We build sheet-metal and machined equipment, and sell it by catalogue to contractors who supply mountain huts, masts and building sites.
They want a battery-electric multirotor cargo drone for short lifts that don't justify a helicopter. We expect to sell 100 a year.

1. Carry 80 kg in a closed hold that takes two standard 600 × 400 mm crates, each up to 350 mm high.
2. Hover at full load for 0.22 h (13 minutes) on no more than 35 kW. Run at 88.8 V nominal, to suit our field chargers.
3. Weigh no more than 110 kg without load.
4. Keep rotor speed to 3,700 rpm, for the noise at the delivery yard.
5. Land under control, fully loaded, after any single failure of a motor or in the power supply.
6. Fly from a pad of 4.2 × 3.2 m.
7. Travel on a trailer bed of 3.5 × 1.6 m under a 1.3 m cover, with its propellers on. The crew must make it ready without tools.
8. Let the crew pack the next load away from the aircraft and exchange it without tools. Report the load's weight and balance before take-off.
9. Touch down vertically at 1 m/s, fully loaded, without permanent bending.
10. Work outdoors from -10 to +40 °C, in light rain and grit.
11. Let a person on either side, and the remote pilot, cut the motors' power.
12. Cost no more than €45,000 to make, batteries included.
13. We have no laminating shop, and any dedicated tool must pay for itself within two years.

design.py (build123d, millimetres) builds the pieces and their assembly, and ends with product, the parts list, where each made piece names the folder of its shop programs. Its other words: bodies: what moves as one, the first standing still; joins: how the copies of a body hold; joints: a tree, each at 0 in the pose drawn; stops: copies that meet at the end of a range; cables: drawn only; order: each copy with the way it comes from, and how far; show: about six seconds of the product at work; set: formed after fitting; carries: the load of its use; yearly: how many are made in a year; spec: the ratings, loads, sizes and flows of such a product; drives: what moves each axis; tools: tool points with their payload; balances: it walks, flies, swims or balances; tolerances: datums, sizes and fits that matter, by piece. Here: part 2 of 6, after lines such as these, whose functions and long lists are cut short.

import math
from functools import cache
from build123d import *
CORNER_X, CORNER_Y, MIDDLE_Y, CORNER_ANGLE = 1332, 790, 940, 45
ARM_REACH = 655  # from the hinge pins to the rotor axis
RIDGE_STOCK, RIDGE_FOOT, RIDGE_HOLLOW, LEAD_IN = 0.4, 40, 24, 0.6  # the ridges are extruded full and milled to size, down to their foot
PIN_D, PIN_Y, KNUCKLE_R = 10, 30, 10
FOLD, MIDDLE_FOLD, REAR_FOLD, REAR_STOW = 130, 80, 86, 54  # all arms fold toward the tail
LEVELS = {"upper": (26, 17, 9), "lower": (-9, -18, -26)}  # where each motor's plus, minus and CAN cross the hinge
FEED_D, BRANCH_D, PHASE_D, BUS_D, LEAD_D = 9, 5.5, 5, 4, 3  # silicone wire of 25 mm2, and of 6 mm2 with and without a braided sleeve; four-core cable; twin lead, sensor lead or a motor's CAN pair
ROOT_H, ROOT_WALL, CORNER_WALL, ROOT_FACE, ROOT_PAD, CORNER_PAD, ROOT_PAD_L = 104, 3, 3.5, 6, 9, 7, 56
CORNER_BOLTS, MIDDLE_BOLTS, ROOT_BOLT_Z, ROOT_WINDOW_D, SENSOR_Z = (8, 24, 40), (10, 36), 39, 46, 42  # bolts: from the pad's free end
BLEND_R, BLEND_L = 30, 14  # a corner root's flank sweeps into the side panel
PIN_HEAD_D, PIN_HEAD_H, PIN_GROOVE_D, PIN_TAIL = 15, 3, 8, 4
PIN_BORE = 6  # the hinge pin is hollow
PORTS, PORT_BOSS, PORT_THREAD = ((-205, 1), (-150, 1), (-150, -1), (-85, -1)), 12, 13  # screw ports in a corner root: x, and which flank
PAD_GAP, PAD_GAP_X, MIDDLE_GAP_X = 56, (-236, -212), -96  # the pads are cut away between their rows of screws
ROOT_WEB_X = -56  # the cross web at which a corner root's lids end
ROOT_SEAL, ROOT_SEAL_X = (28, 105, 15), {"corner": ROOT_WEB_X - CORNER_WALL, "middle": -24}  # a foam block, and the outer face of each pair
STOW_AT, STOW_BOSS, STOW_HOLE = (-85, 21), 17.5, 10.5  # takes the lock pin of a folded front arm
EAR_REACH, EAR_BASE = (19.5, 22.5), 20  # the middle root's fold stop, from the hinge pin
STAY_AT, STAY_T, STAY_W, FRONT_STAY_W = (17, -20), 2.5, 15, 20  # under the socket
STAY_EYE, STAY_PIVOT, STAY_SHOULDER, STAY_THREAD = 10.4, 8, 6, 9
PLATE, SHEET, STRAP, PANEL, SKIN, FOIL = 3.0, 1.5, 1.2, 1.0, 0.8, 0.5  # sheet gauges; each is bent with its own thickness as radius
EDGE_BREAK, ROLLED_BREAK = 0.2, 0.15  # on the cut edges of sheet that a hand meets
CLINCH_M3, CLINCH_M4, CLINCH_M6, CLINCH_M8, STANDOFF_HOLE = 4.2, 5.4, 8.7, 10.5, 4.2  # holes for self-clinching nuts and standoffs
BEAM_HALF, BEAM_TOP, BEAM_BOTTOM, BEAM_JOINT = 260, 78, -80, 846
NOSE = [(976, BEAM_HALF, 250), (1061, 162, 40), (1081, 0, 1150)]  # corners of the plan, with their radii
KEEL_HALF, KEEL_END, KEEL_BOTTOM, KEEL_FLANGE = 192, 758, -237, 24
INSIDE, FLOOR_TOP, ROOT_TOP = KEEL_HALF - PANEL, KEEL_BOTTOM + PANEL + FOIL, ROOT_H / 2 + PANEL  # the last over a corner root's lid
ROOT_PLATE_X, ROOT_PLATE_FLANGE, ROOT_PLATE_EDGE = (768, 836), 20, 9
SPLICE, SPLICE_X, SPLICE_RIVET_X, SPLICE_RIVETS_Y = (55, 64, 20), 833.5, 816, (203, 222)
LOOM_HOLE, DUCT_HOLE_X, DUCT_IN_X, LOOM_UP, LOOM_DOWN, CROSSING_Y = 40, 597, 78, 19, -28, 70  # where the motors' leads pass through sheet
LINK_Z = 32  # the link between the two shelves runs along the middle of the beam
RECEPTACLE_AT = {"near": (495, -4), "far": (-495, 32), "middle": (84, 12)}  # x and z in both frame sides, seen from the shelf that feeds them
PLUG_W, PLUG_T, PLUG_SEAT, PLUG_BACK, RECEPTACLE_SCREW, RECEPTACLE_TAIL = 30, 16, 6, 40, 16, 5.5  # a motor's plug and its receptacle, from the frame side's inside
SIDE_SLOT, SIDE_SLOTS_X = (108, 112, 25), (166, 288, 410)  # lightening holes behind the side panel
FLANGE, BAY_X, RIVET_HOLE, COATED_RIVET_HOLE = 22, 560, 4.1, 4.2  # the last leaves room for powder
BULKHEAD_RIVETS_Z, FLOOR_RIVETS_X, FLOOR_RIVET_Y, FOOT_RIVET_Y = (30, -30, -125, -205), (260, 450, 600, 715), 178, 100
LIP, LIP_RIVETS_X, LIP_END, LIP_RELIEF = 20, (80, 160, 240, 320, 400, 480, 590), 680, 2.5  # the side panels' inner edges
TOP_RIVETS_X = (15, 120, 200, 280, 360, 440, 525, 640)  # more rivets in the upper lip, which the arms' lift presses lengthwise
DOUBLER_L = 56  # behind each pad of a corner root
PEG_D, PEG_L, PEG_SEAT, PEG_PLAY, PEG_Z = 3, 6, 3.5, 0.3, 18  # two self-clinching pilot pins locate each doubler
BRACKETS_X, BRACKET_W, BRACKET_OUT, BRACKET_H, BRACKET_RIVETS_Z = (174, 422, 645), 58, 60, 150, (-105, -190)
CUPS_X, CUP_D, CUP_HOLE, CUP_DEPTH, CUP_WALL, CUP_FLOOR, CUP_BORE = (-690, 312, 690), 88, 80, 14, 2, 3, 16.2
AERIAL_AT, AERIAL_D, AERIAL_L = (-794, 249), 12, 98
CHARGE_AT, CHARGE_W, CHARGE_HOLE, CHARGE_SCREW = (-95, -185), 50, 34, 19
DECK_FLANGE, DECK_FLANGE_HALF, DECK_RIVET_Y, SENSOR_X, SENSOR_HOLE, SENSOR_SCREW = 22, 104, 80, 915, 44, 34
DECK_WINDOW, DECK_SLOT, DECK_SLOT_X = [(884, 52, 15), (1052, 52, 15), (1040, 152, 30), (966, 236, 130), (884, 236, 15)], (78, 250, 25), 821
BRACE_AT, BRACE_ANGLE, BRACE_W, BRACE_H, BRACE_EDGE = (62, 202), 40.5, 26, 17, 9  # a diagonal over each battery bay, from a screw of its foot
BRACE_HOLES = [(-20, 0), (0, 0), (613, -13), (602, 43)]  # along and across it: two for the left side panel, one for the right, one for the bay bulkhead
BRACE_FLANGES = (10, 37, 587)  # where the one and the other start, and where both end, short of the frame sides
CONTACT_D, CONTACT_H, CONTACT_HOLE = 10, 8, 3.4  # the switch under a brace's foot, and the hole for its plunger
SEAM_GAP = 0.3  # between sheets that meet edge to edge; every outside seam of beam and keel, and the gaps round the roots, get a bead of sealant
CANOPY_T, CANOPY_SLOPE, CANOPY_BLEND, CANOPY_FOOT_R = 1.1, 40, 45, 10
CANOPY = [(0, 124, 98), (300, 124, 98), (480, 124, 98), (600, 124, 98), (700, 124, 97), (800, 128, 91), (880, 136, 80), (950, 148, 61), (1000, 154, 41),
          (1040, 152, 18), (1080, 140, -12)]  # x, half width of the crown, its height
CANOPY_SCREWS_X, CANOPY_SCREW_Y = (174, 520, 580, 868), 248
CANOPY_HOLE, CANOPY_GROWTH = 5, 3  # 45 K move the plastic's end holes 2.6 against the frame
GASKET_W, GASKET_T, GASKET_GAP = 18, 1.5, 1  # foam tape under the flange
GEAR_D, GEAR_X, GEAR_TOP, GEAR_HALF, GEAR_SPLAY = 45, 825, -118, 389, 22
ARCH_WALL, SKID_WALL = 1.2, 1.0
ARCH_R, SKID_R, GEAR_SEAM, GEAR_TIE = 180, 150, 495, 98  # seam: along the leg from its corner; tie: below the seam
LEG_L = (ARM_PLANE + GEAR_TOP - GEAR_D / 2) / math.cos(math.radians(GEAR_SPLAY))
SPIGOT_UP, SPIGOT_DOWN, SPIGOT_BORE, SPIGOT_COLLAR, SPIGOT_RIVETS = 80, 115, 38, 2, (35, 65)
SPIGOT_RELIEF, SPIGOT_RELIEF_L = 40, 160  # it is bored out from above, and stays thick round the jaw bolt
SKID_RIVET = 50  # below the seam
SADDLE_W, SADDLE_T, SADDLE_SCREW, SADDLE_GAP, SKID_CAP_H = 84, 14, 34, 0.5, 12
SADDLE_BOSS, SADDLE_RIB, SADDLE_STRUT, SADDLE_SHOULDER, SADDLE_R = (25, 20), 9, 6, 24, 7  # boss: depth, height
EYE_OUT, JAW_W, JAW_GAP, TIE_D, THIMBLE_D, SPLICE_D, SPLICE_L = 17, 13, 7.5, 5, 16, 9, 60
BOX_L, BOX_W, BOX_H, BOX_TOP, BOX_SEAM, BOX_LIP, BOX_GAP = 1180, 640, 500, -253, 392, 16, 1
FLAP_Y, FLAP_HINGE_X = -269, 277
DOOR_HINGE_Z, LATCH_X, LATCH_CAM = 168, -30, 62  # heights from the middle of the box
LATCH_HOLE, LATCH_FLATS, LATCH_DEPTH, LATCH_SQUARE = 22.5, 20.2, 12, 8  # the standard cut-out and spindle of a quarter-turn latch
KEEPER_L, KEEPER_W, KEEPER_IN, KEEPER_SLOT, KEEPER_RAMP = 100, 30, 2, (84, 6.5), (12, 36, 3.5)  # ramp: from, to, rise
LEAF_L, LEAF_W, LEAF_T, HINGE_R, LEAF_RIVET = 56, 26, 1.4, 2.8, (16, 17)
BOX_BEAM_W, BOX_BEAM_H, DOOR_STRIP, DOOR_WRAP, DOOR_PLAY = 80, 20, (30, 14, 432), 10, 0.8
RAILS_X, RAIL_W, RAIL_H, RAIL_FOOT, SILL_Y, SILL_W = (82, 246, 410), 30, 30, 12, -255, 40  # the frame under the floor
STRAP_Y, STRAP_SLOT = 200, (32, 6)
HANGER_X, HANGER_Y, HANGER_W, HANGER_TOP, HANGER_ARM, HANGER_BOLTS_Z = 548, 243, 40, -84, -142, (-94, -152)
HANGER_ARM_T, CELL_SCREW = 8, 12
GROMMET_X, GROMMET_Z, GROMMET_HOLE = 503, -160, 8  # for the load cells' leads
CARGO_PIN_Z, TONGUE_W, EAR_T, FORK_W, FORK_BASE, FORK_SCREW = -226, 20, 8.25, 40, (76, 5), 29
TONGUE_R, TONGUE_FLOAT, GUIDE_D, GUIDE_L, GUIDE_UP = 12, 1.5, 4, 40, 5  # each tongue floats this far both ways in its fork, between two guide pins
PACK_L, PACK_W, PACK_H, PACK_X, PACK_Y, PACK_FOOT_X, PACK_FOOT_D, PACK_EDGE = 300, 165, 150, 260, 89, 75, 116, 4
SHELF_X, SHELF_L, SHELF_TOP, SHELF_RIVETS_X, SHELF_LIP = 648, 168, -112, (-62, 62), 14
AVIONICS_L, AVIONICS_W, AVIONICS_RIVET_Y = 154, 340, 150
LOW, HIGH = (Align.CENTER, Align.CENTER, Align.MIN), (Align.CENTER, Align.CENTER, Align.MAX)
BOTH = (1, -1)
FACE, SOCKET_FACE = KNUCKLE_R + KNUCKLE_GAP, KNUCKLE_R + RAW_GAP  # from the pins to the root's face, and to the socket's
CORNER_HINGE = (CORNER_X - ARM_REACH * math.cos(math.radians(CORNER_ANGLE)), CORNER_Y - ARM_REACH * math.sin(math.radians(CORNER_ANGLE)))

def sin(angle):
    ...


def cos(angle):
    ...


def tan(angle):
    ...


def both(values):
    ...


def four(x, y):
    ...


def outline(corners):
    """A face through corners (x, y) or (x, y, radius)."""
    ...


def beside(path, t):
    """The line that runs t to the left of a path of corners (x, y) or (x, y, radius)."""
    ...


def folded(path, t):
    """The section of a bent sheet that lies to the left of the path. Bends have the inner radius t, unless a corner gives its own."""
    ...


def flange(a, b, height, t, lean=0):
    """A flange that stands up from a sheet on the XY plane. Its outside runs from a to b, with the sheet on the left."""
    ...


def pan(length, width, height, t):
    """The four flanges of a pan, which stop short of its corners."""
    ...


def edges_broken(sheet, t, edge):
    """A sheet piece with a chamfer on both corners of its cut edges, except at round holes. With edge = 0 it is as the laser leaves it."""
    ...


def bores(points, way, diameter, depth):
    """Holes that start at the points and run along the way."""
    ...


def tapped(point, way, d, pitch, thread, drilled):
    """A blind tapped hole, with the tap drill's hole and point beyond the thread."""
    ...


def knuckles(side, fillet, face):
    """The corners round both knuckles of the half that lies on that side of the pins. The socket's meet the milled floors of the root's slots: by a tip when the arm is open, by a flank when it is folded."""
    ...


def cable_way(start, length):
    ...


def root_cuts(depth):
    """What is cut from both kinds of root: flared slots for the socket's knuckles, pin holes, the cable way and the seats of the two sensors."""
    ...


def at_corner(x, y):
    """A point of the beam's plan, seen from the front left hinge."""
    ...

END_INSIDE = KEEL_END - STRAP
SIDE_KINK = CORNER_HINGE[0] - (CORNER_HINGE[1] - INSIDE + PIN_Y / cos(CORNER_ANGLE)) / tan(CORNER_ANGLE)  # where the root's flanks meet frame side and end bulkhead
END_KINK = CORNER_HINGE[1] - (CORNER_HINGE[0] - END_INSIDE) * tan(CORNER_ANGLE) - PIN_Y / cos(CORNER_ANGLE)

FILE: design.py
SIDE_BOLTS_X, END_BOLTS_Y = [SIDE_KINK - ROOT_PAD_L + b for b in CORNER_BOLTS], [END_KINK - ROOT_PAD_L + b for b in CORNER_BOLTS]
SADDLE_Y = END_BOLTS_Y[-1]
CORNER_HOLES = ([((*at_corner(x, INSIDE), z), (-sin(CORNER_ANGLE), -cos(CORNER_ANGLE), 0)) for x in SIDE_BOLTS_X for z in both([ROOT_BOLT_Z])]
                + [((*at_corner(END_INSIDE, y), z), (-cos(CORNER_ANGLE), sin(CORNER_ANGLE), 0)) for y in END_BOLTS_Y for z in both([ROOT_BOLT_Z])])
CORNER_DEPTH = -at_corner(SIDE_KINK, INSIDE)[0]
BACK_WALL_SPAN = CORNER_DEPTH + at_corner(END_INSIDE, END_KINK)[0]  # how far the slanting back wall runs along the root
CORNER_WINDOWS_X = (-161,)
ROOT_FLANK_X = SIDE_KINK + (BEAM_HALF - INSIDE) / tan(CORNER_ANGLE)  # where the flank meets the side panel's face
PORT_SPOTS = [(x, flank * (PIN_Y - PORT_BOSS / 2 - 1)) for x, flank in PORTS]
PORT_ENDS = [((x, y, z * ROOT_H / 2), (0, 0, -z)) for x, y in PORT_SPOTS for z in BOTH]


def corner_section():
    side, end, tip = at_corner(SIDE_KINK, INSIDE), at_corner(END_INSIDE, END_KINK), at_corner(ROOT_FLANK_X - BLEND_L, BEAM_HALF)
    blend = [(tip[0], PIN_Y, 1), (*tip, 0.5), (*at_corner(ROOT_FLANK_X, BEAM_HALF), BLEND_R)]
    with BuildSketch() as section:
        add(outline([*knuckles(-1, 3, FACE), end, (*at_corner(END_INSIDE, END_KINK - ROOT_PAD_L), 1), (*at_corner(END_INSIDE - CORNER_PAD, END_KINK - ROOT_PAD_L), 1),
                     (*at_corner(END_INSIDE - CORNER_PAD, END_KINK - 4), 5), (*at_corner(SIDE_KINK, INSIDE - CORNER_PAD), 5),
                     (*at_corner(SIDE_KINK - ROOT_PAD_L, INSIDE - CORNER_PAD), 1), (*at_corner(SIDE_KINK - ROOT_PAD_L, INSIDE), 1), side, *blend]))
        inner = PIN_Y - CORNER_WALL
        for front, (left, right) in ((-FACE - ROOT_FACE, (ROOT_WEB_X, ROOT_WEB_X)), (ROOT_WEB_X - CORNER_WALL, (side[0] - 1, end[0] - 1))):
            add(outline([(front, inner, 4), (left, inner, 4), (right, -inner, 4), (front, -inner, 4)]), mode=Mode.SUBTRACT)
        with Locations(*PORT_SPOTS):
            Circle(PORT_BOSS / 2)
            Circle(2.5, mode=Mode.SUBTRACT)
        with Locations(STOW_AT):
            Circle(STOW_BOSS / 2)
            Circle(STOW_HOLE / 2, mode=Mode.SUBTRACT)
    return section.sketch


@cache
def make_corner_root():
    """A length of hollow profile. Its two pads are screwed to frame side and end bulkhead from inside the bay, and a lid closes each end. Turned over, it serves the other side."""
    with BuildPart() as root:
        extrude(corner_section(), amount=ROOT_H / 2, both=True)
        add([*root_cuts(CORNER_WALL - ROOT_WEB_X), cable_way(-CORNER_DEPTH - 8, BACK_WALL_SPAN + 8).solid()], mode=Mode.SUBTRACT)
        add([bores([p], way, 8.4, CORNER_PAD + 0.5)[0] for p, way in CORNER_HOLES] + [bores([p], way, 6, PORT_THREAD)[0] for p, way in PORT_ENDS], mode=Mode.SUBTRACT)
        add(bores([(x, -PIN_Y, 0) for x in CORNER_WINDOWS_X], (0, 1, 0), ROOT_WINDOW_D, 2 * PIN_Y), mode=Mode.SUBTRACT)
        with Locations(*[(x, side * 2 * PIN_Y, 0) for x, side in zip(PAD_GAP_X, BOTH)]):
            Box(ROOT_PAD_L, 3 * PIN_Y, PAD_GAP, align=(Align.MAX, Align.CENTER, Align.CENTER), mode=Mode.SUBTRACT)
    return root.part


@cache
def make_root_lid(edge=EDGE_BREAK):
    """Bonded and screwed to each end of a corner root. With its cross web they make a closed box of it, which is three and a half times as stiff against the pod's twisting."""
    back = [at_corner(SIDE_KINK, INSIDE), at_corner(SIDE_KINK, INSIDE - CORNER_PAD), at_corner(END_INSIDE - CORNER_PAD, END_KINK - 4), at_corner(END_INSIDE, END_KINK)]
    with BuildPart() as lid:
        with BuildSketch():
            add(outline([(ROOT_WEB_X, -PIN_Y, 2), (ROOT_WEB_X, PIN_Y, 2), *back]))
            with Locations(*PORT_SPOTS):
                Circle(3.25, mode=Mode.SUBTRACT)
            with Locations(STOW_AT):
                Circle(STOW_HOLE / 2 + 0.25, mode=Mode.SUBTRACT)
        extrude(amount=PANEL)
    return edges_broken(lid.part, PANEL, edge)


@cache
def make_root_seal():
    """Two of these foam blocks shut each root against spray and grit. They part to let the plugs through, and close round the leads."""
    width, height, thickness = ROOT_SEAL
    leads = [pair for levels in LEVELS.values() for pair in zip(levels, (BRANCH_D, BRANCH_D, LEAD_D))] + [(z, LEAD_D) for z in (0, *both([SENSOR_Z]))]
    with BuildPart() as seal:
        with BuildSketch():
            Rectangle(width, height, align=(Align.MIN, Align.CENTER))
            for z, d in leads:
                with Locations((0, z)):
                    Circle(d / 2, mode=Mode.SUBTRACT)
        extrude(amount=thickness)
    return seal.part


MIDDLE_HINGE = MIDDLE_Y - ARM_REACH
MIDDLE_DEPTH = MIDDLE_HINGE - INSIDE + ROOT_PAD_L
MIDDLE_BOLTS_Y = [INSIDE - ROOT_PAD_L + b for b in MIDDLE_BOLTS]
MIDDLE_TAPS = [((y - MIDDLE_HINGE, s * PIN_Y, z), (0, -s, 0)) for y in MIDDLE_BOLTS_Y for s in BOTH for z in both([ROOT_BOLT_Z])]


def middle_section():
    pad = ROOT_PAD_L - MIDDLE_DEPTH - 8
    leg = [(-MIDDLE_DEPTH, PIN_Y, 1), (-MIDDLE_DEPTH, PIN_Y - ROOT_PAD, 1), (pad, PIN_Y - ROOT_PAD, 3), (pad + 12, PIN_Y - ROOT_WALL, 3), (-FACE - ROOT_FACE, PIN_Y - ROOT_WALL, 4)]
    inner, outer = [(r * cos(MIDDLE_FOLD), PIN_Y + r * sin(MIDDLE_FOLD)) for r in EAR_REACH]
    with BuildSketch() as section:
        add(outline([*knuckles(-1, 3, FACE), *[(x, -y, r) for x, y, r in leg], *leg[::-1]]))
        add(outline([(-EAR_BASE, PIN_Y), (-KNUCKLE_R / 2, PIN_Y), (-KNUCKLE_R / 2, PIN_Y + KNUCKLE_R + 4, 2), inner, outer, (0, outer[1] + 1, 2)]))  # the socket's flank meets this ear
    return section.sketch


@cache
def make_middle_root():
    """A length of channel profile, bolted between the two middle bulkheads. Turned over, it serves the other side."""
    with BuildPart() as root:
        extrude(middle_section(), amount=ROOT_H / 2, both=True)
        add(root_cuts(2 * FACE), mode=Mode.SUBTRACT)
        add([bores([p], way, 8, ROOT_PAD + 0.5)[0] for p, way in MIDDLE_TAPS], mode=Mode.SUBTRACT)
        with Locations((MIDDLE_GAP_X, 0, 0)):
            Box(2 * ROOT_PAD_L, 3 * PIN_Y, PAD_GAP, align=(Align.MAX, Align.CENTER, Align.CENTER), mode=Mode.SUBTRACT)
    return root.part


PIN_SHANK_D, PIN_GROOVE_Z, CLIP_T = PIN_D - 0.04, -ROOT_H - 0.4, 1


@cache
def make_hinge_pin():
    with BuildPart() as pin:
        Cylinder(PIN_HEAD_D / 2, PIN_HEAD_H, align=LOW)
        Cylinder(PIN_SHANK_D / 2, CLIP_T + PIN_TAIL - PIN_GROOVE_Z, align=HIGH)
        chamfer(pin.edges().filter_by(GeomType.CIRCLE).sort_by(Axis.Z)[0], 1)
        chamfer(pin.edges().filter_by(GeomType.CIRCLE).sort_by(Axis.Z)[-1], 0.5)
        with BuildSketch(Plane.XY.offset(PIN_GROOVE_Z)):  # for a DIN 6799 clip
            Circle(PIN_D)
            Circle(PIN_GROOVE_D / 2, mode=Mode.SUBTRACT)
        extrude(amount=-CLIP_T - 0.05, mode=Mode.SUBTRACT)
        Hole(PIN_BORE / 2)
    return pin.part


STOWED = {"front": FOLD, "middle": MIDDLE_FOLD, "rear": REAR_STOW}  # there the two rear pods lie side by side
STAY_PINS = {"front": STOW_AT, "middle": (0, -PIN_Y), "rear": (0, -PIN_Y)}  # where the lock pin goes through the stay's eye


def stay_reach(station):
    """From a stay's pivot to the lock pin, when a left arm is stowed."""
    return Vector(STAY_PINS[station]) - Vector(0, PIN_Y) - Vector(STAY_AT[0], STAY_AT[1] - PIN_Y).rotate(Axis.Z, STOWED[station])


def stay(station, width):
    """Lies under the socket in flight. When the arm is stowed it is swung round, and the lock pin goes through its eye."""
    length = round(stay_reach(station).length, 1)
    with BuildPart() as link:
        with BuildSketch():
            with Locations((length / 2, 0)):
                SlotCenterToCenter(length, width)
            Circle(STAY_PIVOT / 2 + 0.15, mode=Mode.SUBTRACT)
            with Locations((length, 0)):
                Circle(STAY_EYE / 2, mode=Mode.SUBTRACT)
        extrude(amount=STAY_T)
    return link.part


@cache
def make_front_stay():
    """Its pin stands in the root's stow hole, so that an arm which tries to unfold pulls on it, 28 mm from the hinge. It yields at 140 N m: 210 N at the pod, or 3.6 g."""
    return stay("front", FRONT_STAY_W)


@cache
def make_middle_stay():
    return stay("middle", STAY_W)


@cache
def make_rear_stay():
    return stay("rear", STAY_W)


# ======================================================================== Frame

RIVET_IN = FLANGE / 2 + 1  # from a bulkhead's back to the rivets in its flanges
MIDDLE_RIVET_X, BAY_RIVET_X, END_RIVET_X = PIN_Y + RIVET_IN, BAY_X - RIVET_IN, KEEL_END - RIVET_IN
LIP_RIVETS = [(x, z) for x in both(LIP_RIVETS_X) for z in (BEAM_TOP - LIP + 8, BEAM_BOTTOM + LIP - 8)] + [(x, BEAM_TOP - LIP + 8) for x in both(TOP_RIVETS_X)]
BULKHEAD_RIVETS = ([(x, z) for x in both([MIDDLE_RIVET_X]) for z in BULKHEAD_RIVETS_Z] + [(x, z) for x in both([BAY_RIVET_X]) for z in BULKHEAD_RIVETS_Z[:2] + BULKHEAD_RIVETS_Z[3:]]
                   + [(x, z) for x in both([END_RIVET_X]) for z in (BEAM_BOTTOM - 12, BEAM_BOTTOM - 68, BULKHEAD_RIVETS_Z[3])])
BRACKET_RIVETS = [(x, z) for x in both(BRACKETS_X) for z in BRACKET_RIVETS_Z]
SHELF_RIVET_Z = SHELF_TOP - RIVET_IN
SHELF_RIVETS = [(x, SHELF_RIVET_Z) for x in both([SHELF_X + d for d in SHELF_RIVETS_X])]
TRAY_RIVETS_X = [PACK_X + d for d in both([PACK_L / 2 - 20])]
SIDE_SCREWS = [(x, z) for x in both(SIDE_BOLTS_X) for z in both([ROOT_BOLT_Z])]
END_SCREWS = [p for y in END_BOLTS_Y for p in four(y, ROOT_BOLT_Z)]
DOUBLER_HOLES = [(b - CORNER_BOLTS[1], z) for b in CORNER_BOLTS for z in both([ROOT_BOLT_Z])]
SIDE_PEGS, END_PEGS = four(SIDE_BOLTS_X[0], PEG_Z), four(END_BOLTS_Y[0], PEG_Z)
SIDE_LOOMS = [(x, LOOM_DOWN) for x in (-DUCT_IN_X, *both([DUCT_HOLE_X]))] + [(-DUCT_HOLE_X, LOOM_UP)]
MIDDLE_LOOMS = [(y, LOOM_DOWN) for y in both([CROSSING_Y])] + [(0, LINK_Z)]
POST_HOLES = [(x, 0) for x in both([PACK_X])]
RECEPTACLES = [(side * x, z) for x, z in RECEPTACLE_AT.values() for side in BOTH]
RECEPTACLE_SCREWS = [(x + d, z) for x, z in RECEPTACLES for d in both([RECEPTACLE_SCREW])]
CHARGE_SCREWS = [(CHARGE_AT[0] + d, CHARGE_AT[1] + d) for d in both([CHARGE_SCREW])]
BRACE_SCREWS = [(BRACE_AT[0] + u * cos(BRACE_ANGLE) + v * sin(BRACE_ANGLE), BRACE_AT[1] - u * sin(BRACE_ANGLE) + v * cos(BRACE_ANGLE)) for u, v in BRACE_HOLES]  # of the front brace
*BRACE_ON_PANELS, BRACE_ON_BULKHEAD = BRACE_SCREWS
BRACE_CONTACT = tuple(sum(pair) / 2 for pair in zip(*BRACE_SCREWS[:2]))  # midway between the two screws of the foot

@cache
def make_frame_side(edge=EDGE_BREAK):
    """The web of beam and keel, with its outside on y = 0. Both sides are the same piece. The seats of the roots' pads and of the doublers are left bare of paint."""
    bend = KEEL_BOTTOM + 3 * PANEL
    half = [(KEEL_END, bend), (KEEL_END, -ROOT_TOP, 3), (SIDE_KINK - 2, -ROOT_TOP, 1), (SIDE_KINK - 2, BEAM_TOP, 3)]
    with BuildPart() as side:
        with BuildSketch(Plane.XZ):
            add(outline(half + [(-c[0], *c[1:]) for c in half[::-1]]))
            RectangleRounded(2 * PIN_Y + 2, ROOT_H + 2, 1, mode=Mode.SUBTRACT)
            with Locations(*[(x, 0) for x in both(SIDE_SLOTS_X)]):
                RectangleRounded(*SIDE_SLOT, mode=Mode.SUBTRACT)
            with Locations(*RECEPTACLES):
                SlotOverall(PLUG_W + 1, PLUG_T + 1, rotation=90, mode=Mode.SUBTRACT)
            with Locations(*SIDE_LOOMS):
                Circle(LOOM_HOLE / 2, mode=Mode.SUBTRACT)
            with Locations(CHARGE_AT):
                Circle(CHARGE_HOLE / 2, mode=Mode.SUBTRACT)
            with Locations(*[(x, GROMMET_Z) for x in both([GROMMET_X])]):
                Circle(GROMMET_HOLE / 2, mode=Mode.SUBTRACT)
            with Locations(*CHARGE_SCREWS, *RECEPTACLE_SCREWS):
                Circle(CLINCH_M3 / 2, mode=Mode.SUBTRACT)
            with Locations(*LIP_RIVETS, *BULKHEAD_RIVETS, *BRACKET_RIVETS, *SHELF_RIVETS):
                Circle(RIVET_HOLE / 2, mode=Mode.SUBTRACT)
            with Locations(*SIDE_SCREWS):
                Circle(4.25, mode=Mode.SUBTRACT)
            with Locations(*SIDE_PEGS):
                Circle(PEG_SEAT / 2, mode=Mode.SUBTRACT)
            with Locations(*[(x, z) for x in both([HANGER_X]) for z in HANGER_BOLTS_Z]):
                Circle(3.3, mode=Mode.SUBTRACT)
        extrude(amount=-PANEL)
        with BuildSketch(Plane.YZ):
            add(folded([(0, bend), (0, KEEL_BOTTOM), (KEEL_FLANGE, KEEL_BOTTOM)], PANEL))
        extrude(amount=KEEL_END, both=True)
        add(bores([(x, KEEL_HALF - FLOOR_RIVET_Y, KEEL_BOTTOM) for x in both([*FLOOR_RIVETS_X, *TRAY_RIVETS_X])], (0, 0, 1), RIVET_HOLE, PANEL), mode=Mode.SUBTRACT)
    return edges_broken(side.part, PANEL, edge)


@cache
def make_root_doubler():
    """Bonded with epoxy to the outside of a frame side or an end bulkhead, on two pilot pins. It holds the nuts of a corner root's pad, and spreads their load into the web. At an end, the skid saddle is the nut of two screws."""
    with BuildPart() as doubler:
        with BuildSketch():
            RectangleRounded(DOUBLER_L, ROOT_H, 4)
            with Locations(*DOUBLER_HOLES):
                Circle(CLINCH_M8 / 2, mode=Mode.SUBTRACT)
            with Locations(*[(CORNER_BOLTS[0] - CORNER_BOLTS[1], z) for z in both([PEG_Z])]):
                Circle((PEG_D + PEG_PLAY) / 2, mode=Mode.SUBTRACT)
        extrude(amount=SHEET)
    return doubler.part


FLOOR_HALF = INSIDE - PANEL - 0.5
FOOT_RIVETS = [(x, y) for x in both((MIDDLE_RIVET_X, BAY_RIVET_X, END_RIVET_X)) for y in both([FOOT_RIVET_Y])]


@cache
def make_keel_floor(edge=EDGE_BREAK):
    with BuildPart() as floor:
        with BuildSketch():
            RectangleRounded(2 * KEEL_END, 2 * FLOOR_HALF, 3)
            with Locations(*[p for x in (PACK_X - PACK_FOOT_X, PACK_X + PACK_FOOT_X) for p in four(x, PACK_Y)]):  # the packs' cooling plates shut these
                RectangleRounded(110, 144, 30, mode=Mode.SUBTRACT)
            with Locations(*FOOT_RIVETS, *[p for x in (*FLOOR_RIVETS_X, *TRAY_RIVETS_X) for p in four(x, FLOOR_RIVET_Y)]):
                Circle(RIVET_HOLE / 2, mode=Mode.SUBTRACT)
            with Locations(*POST_HOLES, *four(FLOOR_RIVETS_X[1], FOOT_RIVET_Y), *four(FLOOR_RIVETS_X[-1], FOOT_RIVET_Y), (0, 0)):  # the posts' screws, and drains
                Circle(3.3, mode=Mode.SUBTRACT)
        extrude(amount=FOIL)
    return edges_broken(floor.part, FOIL, edge)


# A bulkhead lies on the XY plane with its flanges up: x runs across the beam, y is the height.
BULKHEAD_FOOT_HALF = FLOOR_RIVET_Y - 14


def bulkhead_flanges(side_top, head_half, t=SHEET):
    low = FLOOR_TOP + 8
    return [flange((INSIDE, low), (INSIDE, side_top), FLANGE, t), flange((-INSIDE, side_top), (-INSIDE, low), FLANGE, t),
            flange((-BULKHEAD_FOOT_HALF, FLOOR_TOP), (BULKHEAD_FOOT_HALF, FLOOR_TOP), FLANGE, t), flange((head_half, BEAM_TOP), (-head_half, BEAM_TOP), FLANGE, t)]


def bulkhead_holes(rivet_x, t=SHEET):
    """The rivet holes in the foot and in both side flanges of the bulkhead whose rivets stand at that x."""
    sides = bores([(-KEEL_HALF, z, RIVET_IN) for x, z in BULKHEAD_RIVETS if x == rivet_x], (1, 0, 0), RIVET_HOLE, 2 * KEEL_HALF)
    return sides + bores([(y, FLOOR_TOP, RIVET_IN) for y in both([FOOT_RIVET_Y])], (0, 1, 0), RIVET_HOLE, t)


def bulkhead_web(t=SHEET):
    edge, top, bottom = INSIDE - 3 * t, BEAM_TOP - 3 * t, FLOOR_TOP + 3 * t
    return outline([(-edge, bottom, 2), (edge, bottom, 2), (edge, top, 2), (-edge, top, 2)])


@cache
def make_middle_bulkhead():
    """Two of these, back to back with the middle roots between them, are the cross member of the middle arms."""
    with BuildPart() as bulkhead:
        with BuildSketch():
            add(bulkhead_web())
            with Locations((0, LOOM_DOWN - 8)):
                Circle(32, mode=Mode.SUBTRACT)
            with Locations(*MIDDLE_LOOMS):
                Circle(LOOM_HOLE / 2, mode=Mode.SUBTRACT)
            with Locations((86, -142), (-86, -142)):
                RectangleRounded(146, 128, 30, mode=Mode.SUBTRACT)
            with Locations(*[p for y in MIDDLE_BOLTS_Y for p in four(y, ROOT_BOLT_Z)]):
                Circle(4.25, mode=Mode.SUBTRACT)
        extrude(amount=SHEET)
        add(bulkhead_flanges(BEAM_TOP - 8, BULKHEAD_FOOT_HALF))
        add(bulkhead_holes(MIDDLE_RIVET_X) + bores([(y, BEAM_TOP, RIVET_IN) for y in both([AVIONICS_RIVET_Y])], (0, -1, 0), RIVET_HOLE, SHEET), mode=Mode.SUBTRACT)
    return bulkhead.part


@cache
def make_bay_bulkhead():
    """Ends a battery bay, and ties the two cargo hangers of its end together."""
    with BuildPart() as bulkhead:
        with BuildSketch():
            add(bulkhead_web())
            with Locations((0, -22)):
                RectangleRounded(326, 148, 30, mode=Mode.SUBTRACT)
            with Locations((86, -166), (-86, -166)):
                RectangleRounded(146, 86, 30, mode=Mode.SUBTRACT)
        extrude(amount=SHEET)
        add(bulkhead_flanges(BEAM_TOP - 8, BULKHEAD_FOOT_HALF))
        add(bulkhead_holes(BAY_RIVET_X) + bores([(-KEEL_HALF, z, BAY_X - HANGER_X) for z in HANGER_BOLTS_Z], (1, 0, 0), 6.6, 2 * KEEL_HALF), mode=Mode.SUBTRACT)
        add(bores([(y, BEAM_TOP, BAY_X - BRACE_ON_BULKHEAD[0]) for y in both([BRACE_ON_BULKHEAD[1]])], (0, -1, 0), CLINCH_M4, SHEET), mode=Mode.SUBTRACT)  # one for the front brace, one for the rear
    return bulkhead.part


def brace(hand, edge):
    """A diagonal channel over a battery bay, which closes the beam against twisting. Its head hands the lengthwise force to the side panel, and the sideways force to the bay bulkhead. Drawn upside down."""
    ((foot, _), _, (u0, v0), (u1, v1)), (first, second, last) = BRACE_HOLES, BRACE_FLANGES
    half, web, rim, neck = BRACE_W / 2, BRACE_W / 2 - 2.5 * PANEL, BRACE_EDGE, last + 4 * PANEL
    corners = [(foot - rim, -web, 6), (neck, -web, 3), (u0 - rim, v0 - rim, 6), (u0 + 2 * rim, v0 - rim, 15), (u1 + rim, v1 + rim, 6), (neck, v1 + rim, 6), (neck, web, 3), (foot - rim, web, 6)]
    with BuildPart() as channel:
        with BuildSketch(Plane.YZ.offset(first)):
            add(folded([(-half, BRACE_H), (-half, 0), (half, 0), (half, BRACE_H)], PANEL))
        extrude(amount=last - first)
        with Locations((second, hand * half)):
            Box(second, BRACE_W, 2 * BRACE_H, align=(Align.MAX, Align.CENTER, Align.CENTER), mode=Mode.SUBTRACT)
        with BuildSketch():
            add(outline([(u, hand * v, r) for u, v, r in corners]))
        extrude(amount=PANEL)
        with Locations(*[(u, hand * v) for u, v in BRACE_HOLES]):
            Hole(2.25)
    return edges_broken(channel.part, PANEL, edge)


@cache
def make_front_brace(edge=EDGE_BREAK):
    return brace(-1, edge)


@cache
def make_rear_brace(edge=EDGE_BREAK):
    return brace(1, edge)


DECK_RIVETS = [(y, z) for y in both([DECK_RIVET_Y]) for z in (BEAM_TOP - DECK_FLANGE + 9, BEAM_BOTTOM + DECK_FLANGE - 9)]


@cache
def make_end_bulkhead():
    """Closes the keel against the weather, and carries the moment of one corner arm across to the other."""
    with BuildPart() as bulkhead:
        with BuildSketch():
            add(bulkhead_web(STRAP))
            with Locations(*[(y, BEAM_TOP) for y in both([END_KINK - 2 + 20])]):  # the corner roots pass here
                RectangleRounded(40, 2 * (BEAM_TOP + ROOT_TOP + 0.5), 1, mode=Mode.SUBTRACT)
            with Locations(*END_SCREWS):
                Circle(4.25, mode=Mode.SUBTRACT)
            with Locations(*END_PEGS):
                Circle(PEG_SEAT / 2, mode=Mode.SUBTRACT)
            with Locations(*DECK_RIVETS):
                Circle(RIVET_HOLE / 2, mode=Mode.SUBTRACT)
        extrude(amount=STRAP)
        add(bulkhead_flanges(-ROOT_H / 2 - 6, DECK_FLANGE_HALF, STRAP))
        add(bulkhead_holes(END_RIVET_X, STRAP), mode=Mode.SUBTRACT)
    return bulkhead.part


def from_corner(x, y):
    """A point of the front left root, in the beam's plan."""
    return (CORNER_HINGE[0] + x * cos(CORNER_ANGLE) - y * sin(CORNER_ANGLE), CORNER_HINGE[1] + x * sin(CORNER_ANGLE) + y * cos(CORNER_ANGLE))


ROOT_PLATE_SCREWS = [(x, side * y) for x, y in (from_corner(*spot) for spot in PORT_SPOTS) for side in BOTH]


@cache
def make_root_plate():
    """A channel across the tops of two corner roots, which holds their arms against swinging fore and aft. Its top lies on z = 0, and it is drawn upside down."""
    (rear, front), edge, bend = ROOT_PLATE_X, ROOT_PLATE_EDGE, 3 * SHEET
    (x0, y0), (x1, y1) = from_corner(*PORT_SPOTS[0]), from_corner(*PORT_SPOTS[-1])
    rear_half, front_half, top = SADDLE_Y - SADDLE_T / 2 - 3, y1 - edge - 4, BEAM_HALF - 3
    half = [(front - bend, top, 3), (x0 - edge + top - y0 - 4, top, 10), (x0 - edge, y0 + 4, 6), (x0 - edge, y0 - edge, 6), (rear + bend, END_KINK + 2, 10)]
    with BuildPart() as plate:
        with BuildSketch():
            add(outline(half + [(x, -y, r) for x, y, r in half[::-1]]))
            with Locations(((rear + front) / 2, 0)), GridLocations(1, 56, 1, 5):
                Circle(19, mode=Mode.SUBTRACT)
            with Locations(*ROOT_PLATE_SCREWS):
                Circle(3.15, mode=Mode.SUBTRACT)
        extrude(amount=SHEET)
        add([flange((front, -front_half), (front, front_half), ROOT_PLATE_FLANGE, SHEET), flange((rear, rear_half), (rear, -rear_half), ROOT_PLATE_FLANGE, SHEET)])
    return plate.part


@cache
def make_keel_bracket(edge=EDGE_BREAK):
    """A channel whose two pointed flanges prop the beam's overhang. Its back lies on the XY plane, its top at y = 0."""
    with BuildPart() as bracket:
        with BuildSketch(Plane.XZ):
            add(folded([(-BRACKET_W / 2, BRACKET_OUT), (-BRACKET_W / 2, 0), (BRACKET_W / 2, 0), (BRACKET_W / 2, BRACKET_OUT)], FOIL))
        extrude(amount=BRACKET_H)
        with BuildSketch(Plane.YZ):
            add(outline([(-6, BRACKET_OUT), (-BRACKET_H, 7), (-BRACKET_H, BRACKET_OUT)]))
        extrude(amount=BRACKET_W, both=True, mode=Mode.SUBTRACT)
        with Locations(*[(0, z - BEAM_BOTTOM) for z in BRACKET_RIVETS_Z]):
            Hole(COATED_RIVET_HOLE / 2)
    return edges_broken(bracket.part, FOIL, edge)


@cache
def make_side_panel(edge=EDGE_BREAK):
    """A lipped channel. Riveted to the frame side, it makes a closed box along each edge of the beam. Drawn as the -y one."""
    with BuildPart() as panel:
        with BuildSketch(Plane.YZ):
            add(folded([(-KEEL_HALF, BEAM_TOP - LIP), (-KEEL_HALF, BEAM_TOP), (-BEAM_HALF, BEAM_TOP), (-BEAM_HALF, BEAM_BOTTOM), (-KEEL_HALF, BEAM_BOTTOM), (-KEEL_HALF, BEAM_BOTTOM + LIP)], SKIN))
        extrude(amount=BEAM_JOINT, both=True)
        with Locations(*[(x, -KEEL_HALF, 0) for x in both([LIP_END + 100])]):  # the lips stop short of the corner roots
            Box(200, 2 * LIP_RELIEF, 200, mode=Mode.SUBTRACT)
        with Locations((0, -BEAM_HALF, BEAM_TOP), (0, -BEAM_HALF, BEAM_BOTTOM)):  # a slit parts the long bends, and drains the closed box
            Box(2, 6 * SKIN, 6 * SKIN, mode=Mode.SUBTRACT)
        with BuildSketch(Plane.XZ.offset(BEAM_HALF)):
            RectangleRounded(2 * PIN_Y + 2, ROOT_H + 2, 1)
            with Locations(*[(x, 0) for x in both([ROOT_FLANK_X - BLEND_L - SEAM_GAP + 100])]):
                RectangleRounded(200, 2 * ROOT_TOP + 2, 1)
            with Locations(*[(x, 0) for x in CUPS_X]):
                Circle(CUP_HOLE / 2)
        extrude(amount=-SKIN, mode=Mode.SUBTRACT)
        add(bores([(x, -KEEL_HALF, z) for x, z in LIP_RIVETS], (0, -1, 0), RIVET_HOLE, SKIN), mode=Mode.SUBTRACT)
        add(bores([(x, -CANOPY_SCREW_Y, BEAM_TOP) for x in both(CANOPY_SCREWS_X[:-1])], (0, 0, -1), CLINCH_M4, SKIN), mode=Mode.SUBTRACT)
        add(bores([(u, -abs(y), BEAM_TOP) for x, y in BRACE_ON_PANELS for u in both([x])], (0, 0, -1), CLINCH_M4, SKIN), mode=Mode.SUBTRACT)  # the left panel takes the braces' feet, the right one their heads
        add(bores([(x, -BRACE_CONTACT[1], BEAM_TOP) for x in both([BRACE_CONTACT[0]])], (0, 0, -1), CONTACT_HOLE, SKIN), mode=Mode.SUBTRACT)
        add(bores([(AERIAL_AT[0], -AERIAL_AT[1], BEAM_BOTTOM)], (0, 0, 1), 6.5, SKIN), mode=Mode.SUBTRACT)
        add(bores([(x, -y, BEAM_BOTTOM) for x in both([SPLICE_RIVET_X]) for y in SPLICE_RIVETS_Y], (0, 0, 1), RIVET_HOLE, BEAM_TOP - BEAM_BOTTOM), mode=Mode.SUBTRACT)
        with BuildSketch(Plane.XY.offset(BEAM_TOP)):  # lightening holes under the canopy, which let a spanner reach the cups' nuts
            with Locations(*[(x, -KEEL_HALF - 25) for x in both((120, 260, 400, 580, 700))]):
                SlotOverall(100, 24)
        extrude(amount=-SKIN, mode=Mode.SUBTRACT)
    return edges_broken(panel.part, SKIN, edge)


@cache
def make_recess_cup():
    """Sinks a lamp or a button into the side panel. Its rim lies on z = 0."""
    outer, inner = CUP_HOLE / 2 - 0.15, CUP_HOLE / 2 - 0.15 - CUP_WALL
    with BuildPart() as cup:
        with BuildSketch(Plane.XZ):
            add(outline([(CUP_BORE / 2, -CUP_DEPTH), (inner - 3, -CUP_DEPTH, 3), (inner, 1.5, 1), (CUP_D / 2, 1.5), (CUP_D / 2, 0), (outer, 0),
                         (outer - 3.2, -CUP_DEPTH - CUP_FLOOR, 6), (CUP_BORE / 2, -CUP_DEPTH - CUP_FLOOR)]))
        revolve(axis=Axis.Z)
    return cup.part


END_START = BEAM_JOINT + SEAM_GAP
NOSE_PATH = [(END_START, -BEAM_HALF), *[(x, -y, r) for x, y, r in NOSE], *NOSE[-2::-1], (END_START, BEAM_HALF)]
DECK_NUTS = [(CANOPY_SCREWS_X[-1], y) for y in both([CANOPY_SCREW_Y])] + [(SENSOR_X, y) for y in both([SENSOR_SCREW])]


@cache
def make_end_wall(edge=ROLLED_BREAK):
    """The rolled band round nose and tail."""
    with BuildPart() as wall:
        with BuildSketch(Plane.XY.offset(BEAM_BOTTOM)):
            add(folded(NOSE_PATH, FOIL))
        extrude(amount=BEAM_TOP - BEAM_BOTTOM)
    return edges_broken(wall.part, FOIL, edge)


def end_sheet(t, neck, windows, screws, screw_hole):
    """Floor or top of an end bay. It is welded into the end wall with its inside level with the side panels', and the flange on its neck is riveted to the end bulkhead."""
    with BuildPart() as sheet:
        with BuildSketch():
            add(outline(beside(NOSE_PATH, FOIL) + neck + [(c[0], -c[1], *c[2:]) for c in neck[::-1]]))
            add(windows, mode=Mode.SUBTRACT)
            with Locations(*screws):
                Circle(screw_hole / 2, mode=Mode.SUBTRACT)
        extrude(amount=t)
        add(flange((KEEL_END, DECK_FLANGE_HALF), (KEEL_END, -DECK_FLANGE_HALF), DECK_FLANGE, t))
        add(bores([(KEEL_END, y, DECK_FLANGE - 9 - SKIN + t) for y in both([DECK_RIVET_Y])], (1, 0, 0), RIVET_HOLE, t), mode=Mode.SUBTRACT)
    return sheet.part


@cache
def make_end_floor():
    """Shuts nose or tail from below, from one side panel to the other. The skid saddles fill its two slots, and the camera or the radar covers its hole."""
    side, back, relief = KEEL_HALF + LIP_RELIEF - SEAM_GAP, KEEL_END + SEAM_GAP, DECK_FLANGE_HALF + SHEET
    inner, outer, slot_end = SADDLE_Y - SADDLE_T / 2 - SEAM_GAP, SADDLE_Y + SADDLE_T / 2 + SEAM_GAP, GEAR_X + SADDLE_WAIST[0] - 1
    neck = [(END_START, side), (back, side, 1), (back, outer, 2), (slot_end, outer), (slot_end, inner), (back, inner, 2), (back, relief), (KEEL_END + 3 * FOIL, relief)]
    return end_sheet(FOIL, neck, [Pos(SENSOR_X, 0) * Circle(SENSOR_HOLE / 2)], DECK_NUTS[2:], 4.5)


@cache
def make_end_deck():
    """The top of an end bay, under the canopy; drawn upside down. It carries a satellite antenna, and the rest is cut away."""
    half = SADDLE_Y - SADDLE_T / 2 - 2
    neck = [(END_START, half, 2), (GEAR_X - SADDLE_W / 2, half, 5), (KEEL_END + 3 * SKIN, DECK_FLANGE_HALF + 6)]
    windows = [outline([(x, side * y, r) for x, y, r in DECK_WINDOW]) for side in BOTH] + [Pos(DECK_SLOT_X, 0) * RectangleRounded(*DECK_SLOT)]
    return end_sheet(SKIN, neck, windows, DECK_NUTS, CLINCH_M4)


@cache
def make_end_splice():
    """An angle in each corner of nose and tail, which reaches into the side panel. Two of its holes take rivets, the other two plug welds."""
    length, width, height = SPLICE
    with BuildPart() as splice:
        with BuildSketch(Plane.YZ):
            add(folded([(-width, 0), (0, 0), (0, height)], PANEL))
        extrude(amount=length / 2, both=True)
        with Locations(*[(x, y + SKIN - BEAM_HALF) for x in both([SPLICE_X - SPLICE_RIVET_X]) for y in SPLICE_RIVETS_Y]):
            Hole(RIVET_HOLE / 2)
    return splice.part


CANOPY_SCREWS = [p for x in CANOPY_SCREWS_X for p in four(x, CANOPY_SCREW_Y)]


def canopy_dome(wall):
    """The canopy's crown and flanks, a wall inside its skin; they run on below the flange."""
    rows, sections, below = [(-x, a, h) for x, a, h in CANOPY[:0:-1]] + CANOPY, [], -45
    for k, (x, crown, height) in enumerate(rows):
        before, after = rows[max(k - 1, 0)], rows[min(k + 1, len(rows) - 1)]
        top = height - wall * math.hypot(1, (after[2] - before[2]) / (after[0] - before[0]))
        half = crown - wall * tan(CANOPY_SLOPE / 2)
        foot = half + (top - below) / tan(CANOPY_SLOPE)
        section = outline([(-foot, below), (foot, below), (half, top, CANOPY_BLEND - wall), (-half, top, CANOPY_BLEND - wall)])
        sections.append((Plane.YZ.offset(x) * section).outer_wire())
    return Solid.make_loft(sections)


def beam_plan():
    front = NOSE_PATH[1:-1]
    return outline(front + [(-x, -y, r) for x, y, r in front])


@cache
def canopy_form(wall):
    """The dome on a base plate, a wall inside the canopy's skin."""
    level, length, width = CANOPY_T - wall, 2 * NOSE[-1][0] + 100, 2 * BEAM_HALF + 100
    with BuildPart() as form:
        with Locations((0, 0, level)):
            Box(length, width, 50, align=HIGH)
        add(canopy_dome(wall))
        fillet(form.faces().filter_by(Plane.XY).filter_by_position(Axis.Z, level - 0.1, level + 0.1)[0].inner_wires()[0].edges(), CANOPY_FOOT_R + wall)
    return form.part


@cache
def make_canopy():
    with BuildPart() as canopy:
        add(canopy_form(0))
        extrude(beam_plan(), amount=CANOPY[0][2] + 10, mode=Mode.INTERSECT)
        add(canopy_form(CANOPY_T), mode=Mode.SUBTRACT)
        with BuildSketch():
            with Locations(*CANOPY_SCREWS[:4]):
                Circle(CANOPY_HOLE / 2)
            with Locations(*CANOPY_SCREWS[4:]):  # the plastic grows more than the frame
                SlotCenterToCenter(2 * CANOPY_GROWTH, CANOPY_HOLE)
        extrude(amount=2 * CANOPY_T, both=True, mode=Mode.SUBTRACT)
    return canopy.part


@cache
def make_canopy_gasket():
    with BuildPart() as gasket:
        with BuildSketch():
            add(beam_plan())
            offset(amount=-GASKET_W, mode=Mode.SUBTRACT)
            with Locations(*CANOPY_SCREWS):
                Circle(CANOPY_HOLE / 2, mode=Mode.SUBTRACT)
        extrude(amount=-GASKET_T)
    return gasket.part


# ======================================================================== Landing gear

def on_leg(along):
    """The point (y, z) of a leg's axis, that far down from its upper corner."""
    return (GEAR_HALF + along * sin(GEAR_SPLAY), GEAR_TOP - along * cos(GEAR_SPLAY))


def bent_tube(corners, radius, diameter, wall=0):
    with BuildPart() as tube:
        with BuildLine() as path:
            FilletPolyline(*corners, radius=radius)
        with BuildSketch(Plane(origin=corners[0], z_dir=Vector(corners[1]) - Vector(corners[0]))):
            Circle(diameter / 2)
            if wall:
                Circle(diameter / 2 - wall, mode=Mode.SUBTRACT)
        sweep(path=path.wire())
    return tube.part


ARCH_END = on_leg(GEAR_SEAM - SPIGOT_COLLAR / 2)
ARCH_PATH = [(0, -ARCH_END[0], ARCH_END[1]), (0, -GEAR_HALF, GEAR_TOP), (0, GEAR_HALF, GEAR_TOP), (0, *ARCH_END)]
ARCH_HOLES = [((0, s * (y + GEAR_D / 2 * cos(GEAR_SPLAY)), z + GEAR_D / 2 * sin(GEAR_SPLAY)), (0, -s * cos(GEAR_SPLAY), -sin(GEAR_SPLAY)))
              for s in BOTH for y, z in [on_leg(GEAR_SEAM - up) for up in SPIGOT_RIVETS]]


@cache
def make_cross_tube():
    with BuildPart() as arch:
        add(bent_tube(ARCH_PATH, ARCH_R, GEAR_D, ARCH_WALL))
        add([bores([p], way, RIVET_HOLE, GEAR_D / 4)[0] for p, way in ARCH_HOLES], mode=Mode.SUBTRACT)
    return arch.part


SKID_LEG = LEG_L - GEAR_SEAM - SPIGOT_COLLAR / 2
SKID_PATH = [(-GEAR_X, 0, SKID_LEG), (-GEAR_X, 0, 0), (GEAR_X, 0, 0), (GEAR_X, 0, SKID_LEG)]
SKID_HOLES = [(x, -GEAR_D / 2, LEG_L - GEAR_SEAM - GEAR_TIE) for x in both([GEAR_X])]
SKID_RIVETS = [(x, GEAR_D / 2, LEG_L - GEAR_SEAM - SKID_RIVET) for x in both([GEAR_X])]


@cache
def make_skid():
    with BuildPart() as skid:
        add(bent_tube(SKID_PATH, SKID_R, GEAR_D, SKID_WALL))
        add(bores(SKID_HOLES, (0, 1, 0), 6.3, GEAR_D) + bores(SKID_RIVETS, (0, -1, 0), RIVET_HOLE, GEAR_D / 4), mode=Mode.SUBTRACT)
    return skid.part


SPIGOT_UP_R, SPIGOT_DOWN_R = [GEAR_D / 2 - wall - 0.1 for wall in (ARCH_WALL, SKID_WALL)]


@cache
def make_leg_spigot():
    """Joins cross tube and skid; its collar is the seam in the leg. +y looks outward."""
    with BuildPart() as spigot:
        with BuildSketch(Plane.XZ):
            add(outline([(SPIGOT_BORE / 2, -SPIGOT_DOWN), (SPIGOT_DOWN_R - LEAD_IN, -SPIGOT_DOWN), (SPIGOT_DOWN_R, LEAD_IN - SPIGOT_DOWN), (SPIGOT_DOWN_R, -SPIGOT_COLLAR / 2),
                         (GEAR_D / 2, -SPIGOT_COLLAR / 2), (GEAR_D / 2, SPIGOT_COLLAR / 2), (SPIGOT_UP_R, SPIGOT_COLLAR / 2), (SPIGOT_UP_R, SPIGOT_UP - LEAD_IN), (SPIGOT_UP_R - LEAD_IN, SPIGOT_UP),
                         (SPIGOT_RELIEF / 2, SPIGOT_UP), (SPIGOT_RELIEF / 2, SPIGOT_UP - SPIGOT_RELIEF_L), (SPIGOT_BORE / 2, SPIGOT_UP - SPIGOT_RELIEF_L)]))
        revolve(axis=Axis.Z)
        add(bores([(0, 0, z) for z in (*SPIGOT_RIVETS, -SKID_RIVET)], (0, 1, 0), RIVET_HOLE, GEAR_D) + bores([(0, -GEAR_D, -GEAR_TIE)], (0, 1, 0), 6.3, 2 * GEAR_D), mode=Mode.SUBTRACT)
    return spigot.part


SADDLE_BACK, SADDLE_BOLTS = KEEL_END + SHEET - GEAR_X, [z - GEAR_TOP for z in both([ROOT_BOLT_Z])]
SADDLE_TAPS = [((x, SADDLE_GAP, 0), (0, 1, 0), 6, 14, 18) for x in both([SADDLE_SCREW])] + [((SADDLE_BACK, y, 0), (1, 0, 0), 8, 17, 21) for y in SADDLE_BOLTS]
SADDLE_TOP, SADDLE_WAIST = (SADDLE_BACK + SADDLE_BOSS[0], SADDLE_BOLTS[0] + SADDLE_BOSS[1] / 2), (BEAM_JOINT - GEAR_X - 4, BEAM_BOTTOM - GEAR_TOP - 4)
SADDLE_TOE = [BEAM_BOTTOM - GEAR_TOP + z for z in (-2, 3)]  # it fills the slot of the end floor, back to the bulkhead
SADDLE_LEAN = (SADDLE_WAIST[0] - SADDLE_TOP[0]) / (SADDLE_TOP[1] - SADDLE_WAIST[1])


def saddle_window():
    """Its corners, anticlockwise."""
    back, foot = SADDLE_TOP[0] + 2, SADDLE_TOE[1]
    front = SADDLE_WAIST[0] - (foot - SADDLE_WAIST[1]) * SADDLE_LEAN - SADDLE_STRUT * math.hypot(1, SADDLE_LEAN)
    return [(back, foot, SADDLE_R), (front, foot, SADDLE_R), (back, foot + (front - back) / SADDLE_LEAN, SADDLE_R)]


@cache
def make_skid_saddle():
    """The upper half of a cross tube's clamp, on a bracket. Two of the corner root's screws come through the end bulkhead and its doubler into its back. Drawn lying on its side, with the tube's axis on z."""
    (upper, lower), boss, notch, toe = SADDLE_BOLTS, SADDLE_BOSS[1] / 2, SADDLE_TOP[0] + 2 - SADDLE_RIB, KEEL_END - GEAR_X
    with BuildPart() as saddle:
        with BuildSketch():
            add(outline([(-SADDLE_W / 2, SADDLE_GAP), (SADDLE_W / 2, SADDLE_GAP), (SADDLE_W / 2, SADDLE_SHOULDER, 6), (*SADDLE_WAIST, 10), (*SADDLE_TOP, 4), (SADDLE_BACK, upper + boss, 1),
                         (SADDLE_BACK, upper - boss, 1), (notch, upper - boss, SADDLE_R), (notch, lower + boss, SADDLE_R), (SADDLE_BACK, lower + boss, 1), (SADDLE_BACK, lower - boss, 1),
                         (notch, lower - boss, SADDLE_R), (notch, SADDLE_TOE[1], SADDLE_R), (toe, SADDLE_TOE[1], 1), (toe, SADDLE_TOE[0], 1), (-SADDLE_W / 2, SADDLE_TOE[0], SADDLE_R)]))
            Circle(GEAR_D / 2, mode=Mode.SUBTRACT)
            add(outline(saddle_window()), mode=Mode.SUBTRACT)
        extrude(amount=SADDLE_T / 2, both=True)
        add([tapped(at, way, d, {6: 1, 8: 1.2}[d], thread, drilled) for at, way, d, thread, drilled in SADDLE_TAPS], mode=Mode.SUBTRACT)
    return saddle.part

@cache
def make_skid_cap():
    with BuildPart() as cap:
        with BuildSketch():
            Circle(GEAR_D / 2 + 6)
            Rectangle(SADDLE_W, 2 * SKID_CAP_H)
            fillet([v for v in vertices() if abs(abs(v.Y) - SKID_CAP_H) < 0.01 and abs(v.X) < SADDLE_W / 2 - 1], 6.5)
            Circle(GEAR_D / 2, mode=Mode.SUBTRACT)
            with Locations((0, GEAR_D - SADDLE_GAP)):
                Rectangle(2 * SADDLE_W, 2 * GEAR_D, mode=Mode.SUBTRACT)
        extrude(amount=SADDLE_T / 2, both=True)
        add(bores([(x, 0, 0) for x in both([SADDLE_SCREW])], (0, -1, 0), 6.6, SKID_CAP_H + 1), mode=Mode.SUBTRACT)
    return cap.part


TIE_PIN = (on_leg(GEAR_SEAM + GEAR_TIE)[0] - (GEAR_D / 2 + EYE_OUT) * cos(GEAR_SPLAY), on_leg(GEAR_SEAM + GEAR_TIE)[1] - (GEAR_D / 2 + EYE_OUT) * sin(GEAR_SPLAY))


# ======================================================================== Cargo box

HANGER_REACH, HANGER_H = HANGER_Y - KEEL_HALF, HANGER_TOP - HANGER_BOLTS_Z[1] + 9


def hanger_section():
    arm, tip = HANGER_ARM - HANGER_TOP, HANGER_REACH + 13
    with BuildSketch() as section:
        add(outline([(0, 0, 1), (0, -HANGER_H, 1), (10, -HANGER_H, 1), (10, arm, 4), (tip, arm, 1), (tip, arm + HANGER_ARM_T, 2), (HANGER_REACH - 13, arm + HANGER_ARM_T, 6), (10, -20, 8), (10, 0, 1)]))
        add(outline([(5, -24, 2), (5, arm + 5, 2), (HANGER_REACH - 17, arm + 5, 2)]), mode=Mode.SUBTRACT)
    return section.sketch


@cache
def make_cargo_hanger():
    """A length of profile on the keel's wall; two screws hold a load cell under its arm, square to the box. Its back lies on y = 0, its top on z = 0."""
    with BuildPart() as hanger:
        extrude(Plane.YZ * hanger_section(), amount=HANGER_W / 2, both=True)
        add(bores([(0, 0, z - HANGER_TOP) for z in HANGER_BOLTS_Z], (0, 1, 0), 6, 11), mode=Mode.SUBTRACT)
        add(bores([(x, HANGER_REACH, HANGER_ARM - HANGER_TOP) for x in both([CELL_SCREW])], (0, 0, 1), 6.4, HANGER_ARM_T + 1), mode=Mode.SUBTRACT)
    return hanger.part


FORK_PIN = CARGO_PIN_Z - BOX_TOP
FORK_HALF, FORK_FLOOR = TONGUE_W / 2 + TONGUE_FLOAT + EAR_T, FORK_PIN - TONGUE_R - 0.2
GUIDES = [(y, FORK_PIN + GUIDE_UP) for y in both([TONGUE_R + TONGUE_FLOAT + GUIDE_D / 2])]


def fork_section():
    gap = FORK_HALF - EAR_T
    half = [(FORK_BASE[0] / 2, 0, 0.5), (FORK_BASE[0] / 2, FORK_BASE[1], 2), (FORK_HALF, FORK_BASE[1], 2), (FORK_HALF, FORK_PIN + 12, 2), (gap + 2, FORK_PIN + 12, 0.5),
            (gap, FORK_PIN + 9, 0.5), (gap, FORK_FLOOR, 1)]
    with BuildSketch() as section:
        add(outline(half + [(-x, y, r) for x, y, r in half[::-1]]))
        with Locations((0, FORK_FLOOR / 2)):
            RectangleRounded(2 * gap + 4, FORK_FLOOR - 6, 3, mode=Mode.SUBTRACT)
    return section.sketch


@cache
def make_box_fork():
    """The box is lifted until the tongues stand on the forks' floors; the holes are then in line."""
    with BuildPart() as fork:
        extrude(Plane.XZ * fork_section(), amount=FORK_W / 2, both=True)
        add(bores([(-FORK_BASE[0], 0, FORK_PIN)], (1, 0, 0), PIN_D + 0.1, 2 * FORK_BASE[0]), mode=Mode.SUBTRACT)
        add(bores([(-FORK_BASE[0], y, z) for y, z in GUIDES], (1, 0, 0), GUIDE_D - 0.02, 2 * FORK_BASE[0]), mode=Mode.SUBTRACT)
        with Locations((FORK_SCREW, 0), (-FORK_SCREW, 0)):
            Hole(3.3)
    return fork.part


# The box is drawn about its own middle. Roof and floor are pans between the walls, and are laser welded to them.
PAN_W, FLOOR_L, END_PAN_L, MIDDLE_PAN_L = BOX_W - 2 * FOIL, BOX_L - 2 * FOIL, BOX_L / 2 - FOIL - BOX_SEAM, 2 * BOX_SEAM
END_PAN_X = BOX_SEAM + END_PAN_L / 2
ROOF_W, FLAP_W = PAN_W / 2 - FLAP_Y - BOX_GAP / 2, PAN_W / 2 + FLAP_Y - BOX_GAP / 2
ROOF_Y, FLAP_MIDDLE = (PAN_W - ROOF_W) / 2, (FLAP_W - PAN_W) / 2
FLAP_RIVETS_X = [x + d for x in both([FLAP_HINGE_X]) for d in both([LEAF_RIVET[1]])]
DOOR_RIVETS_Z = [z + d for z in both([DOOR_HINGE_Z]) for d in both([LEAF_RIVET[1]])]
DOOR_AXIS, DOOR_W, RETURN_HALF = BOX_SEAM - BOX_GAP / 2, BOX_SEAM - 1.5 * BOX_GAP, DOOR_STRIP[2] / 2


def box_pan(length, width, holes=(), diameter=RIVET_HOLE):
    with BuildPart() as tray:
        with BuildSketch():
            Rectangle(length - 6 * FOIL, width - 6 * FOIL)
            if holes:
                with Locations(*holes):
                    Circle(diameter / 2, mode=Mode.SUBTRACT)
        extrude(amount=FOIL)
        add(pan(length, width, BOX_LIP, FOIL))
    return tray.part


@cache
def make_box_end_pan():
    """The roof of an end of the box."""
    return box_pan(END_PAN_L, PAN_W, [(HANGER_X - END_PAN_X + x, y) for x, y in four(FORK_SCREW, HANGER_Y)], 6.6)


@cache
def make_box_floor(edge=EDGE_BREAK):
    """A flat deck with its flanges down, drawn upside down. Straps go through its slots and round the outer rails; the slots drain it, too."""
    with BuildPart() as floor:
        add(box_pan(FLOOR_L, PAN_W))
        with BuildSketch():
            with Locations(*[p for x in RAILS_X[1:] for d in both([RAIL_W / 2 + RAIL_FOOT + STRAP_SLOT[1]]) for p in four(x + d, STRAP_Y)]):
                SlotOverall(*STRAP_SLOT, rotation=90)
            with Locations((LATCH_X, BOX_W / 2 - LATCH_DEPTH - (KEEPER_SLOT[1] - KEEPER_RAMP[2]) / 2)):  # the lower cam passes here
                RectangleRounded(KEEPER_SLOT[0] + 2, KEEPER_SLOT[1] + KEEPER_RAMP[2] + 2, 2)
        extrude(amount=FOIL, mode=Mode.SUBTRACT)
    return edges_broken(floor.part, FOIL, edge)


def top_hat(length, width, t, feet_back, edge):
    """The ends of its two webs are welded to what it meets. Its crown stops short of them, and its feet by feet_back."""
    inside, top = width / 2 - t, RAIL_H - t
    with BuildPart() as hat:
        with BuildSketch(Plane.YZ):
            add(folded([(-width / 2 - RAIL_FOOT, 0), (-inside, 0), (-inside, top), (inside, top), (inside, 0), (width / 2 + RAIL_FOOT, 0)], t))
        extrude(amount=length / 2, both=True)
        for z, back, height in ((RAIL_H, 2, 2 * t + 0.5), (0, feet_back, 2 * SHEET + 0.5)):
            with Locations(*[(x, 0, z) for x in both([length / 2])]):
                Box(2 * back, 2 * (width + RAIL_FOOT), 2 * height, mode=Mode.SUBTRACT)
    return edges_broken(hat.part, t, edge)


RAIL_ENDS = (SILL_Y + SILL_W / 2, PAN_W / 2 - FOIL)


@cache
def make_floor_rail(edge=EDGE_BREAK):
    """Four of these lie across the floor, from the sill to the back wall. With sill and cross rails they bear 4.5 g under a crate of 400 x 300 with the whole load."""
    return top_hat(RAIL_ENDS[1] - RAIL_ENDS[0], RAIL_W, PANEL, RAIL_FOOT + 2, edge)


@cache
def make_cross_rail(edge=EDGE_BREAK):
    """From wall to wall beside the doors' opening; the two carry the sill."""
    return top_hat(2 * RAIL_ENDS[1], RAIL_W, PANEL, 2, edge)


@cache
def make_door_sill(edge=EDGE_BREAK):
    """Spans the doors' opening, where no wall holds the floor up."""
    return top_hat(2 * RAILS_X[-1] - RAIL_W, SILL_W, SHEET, RAIL_FOOT + 2, edge)
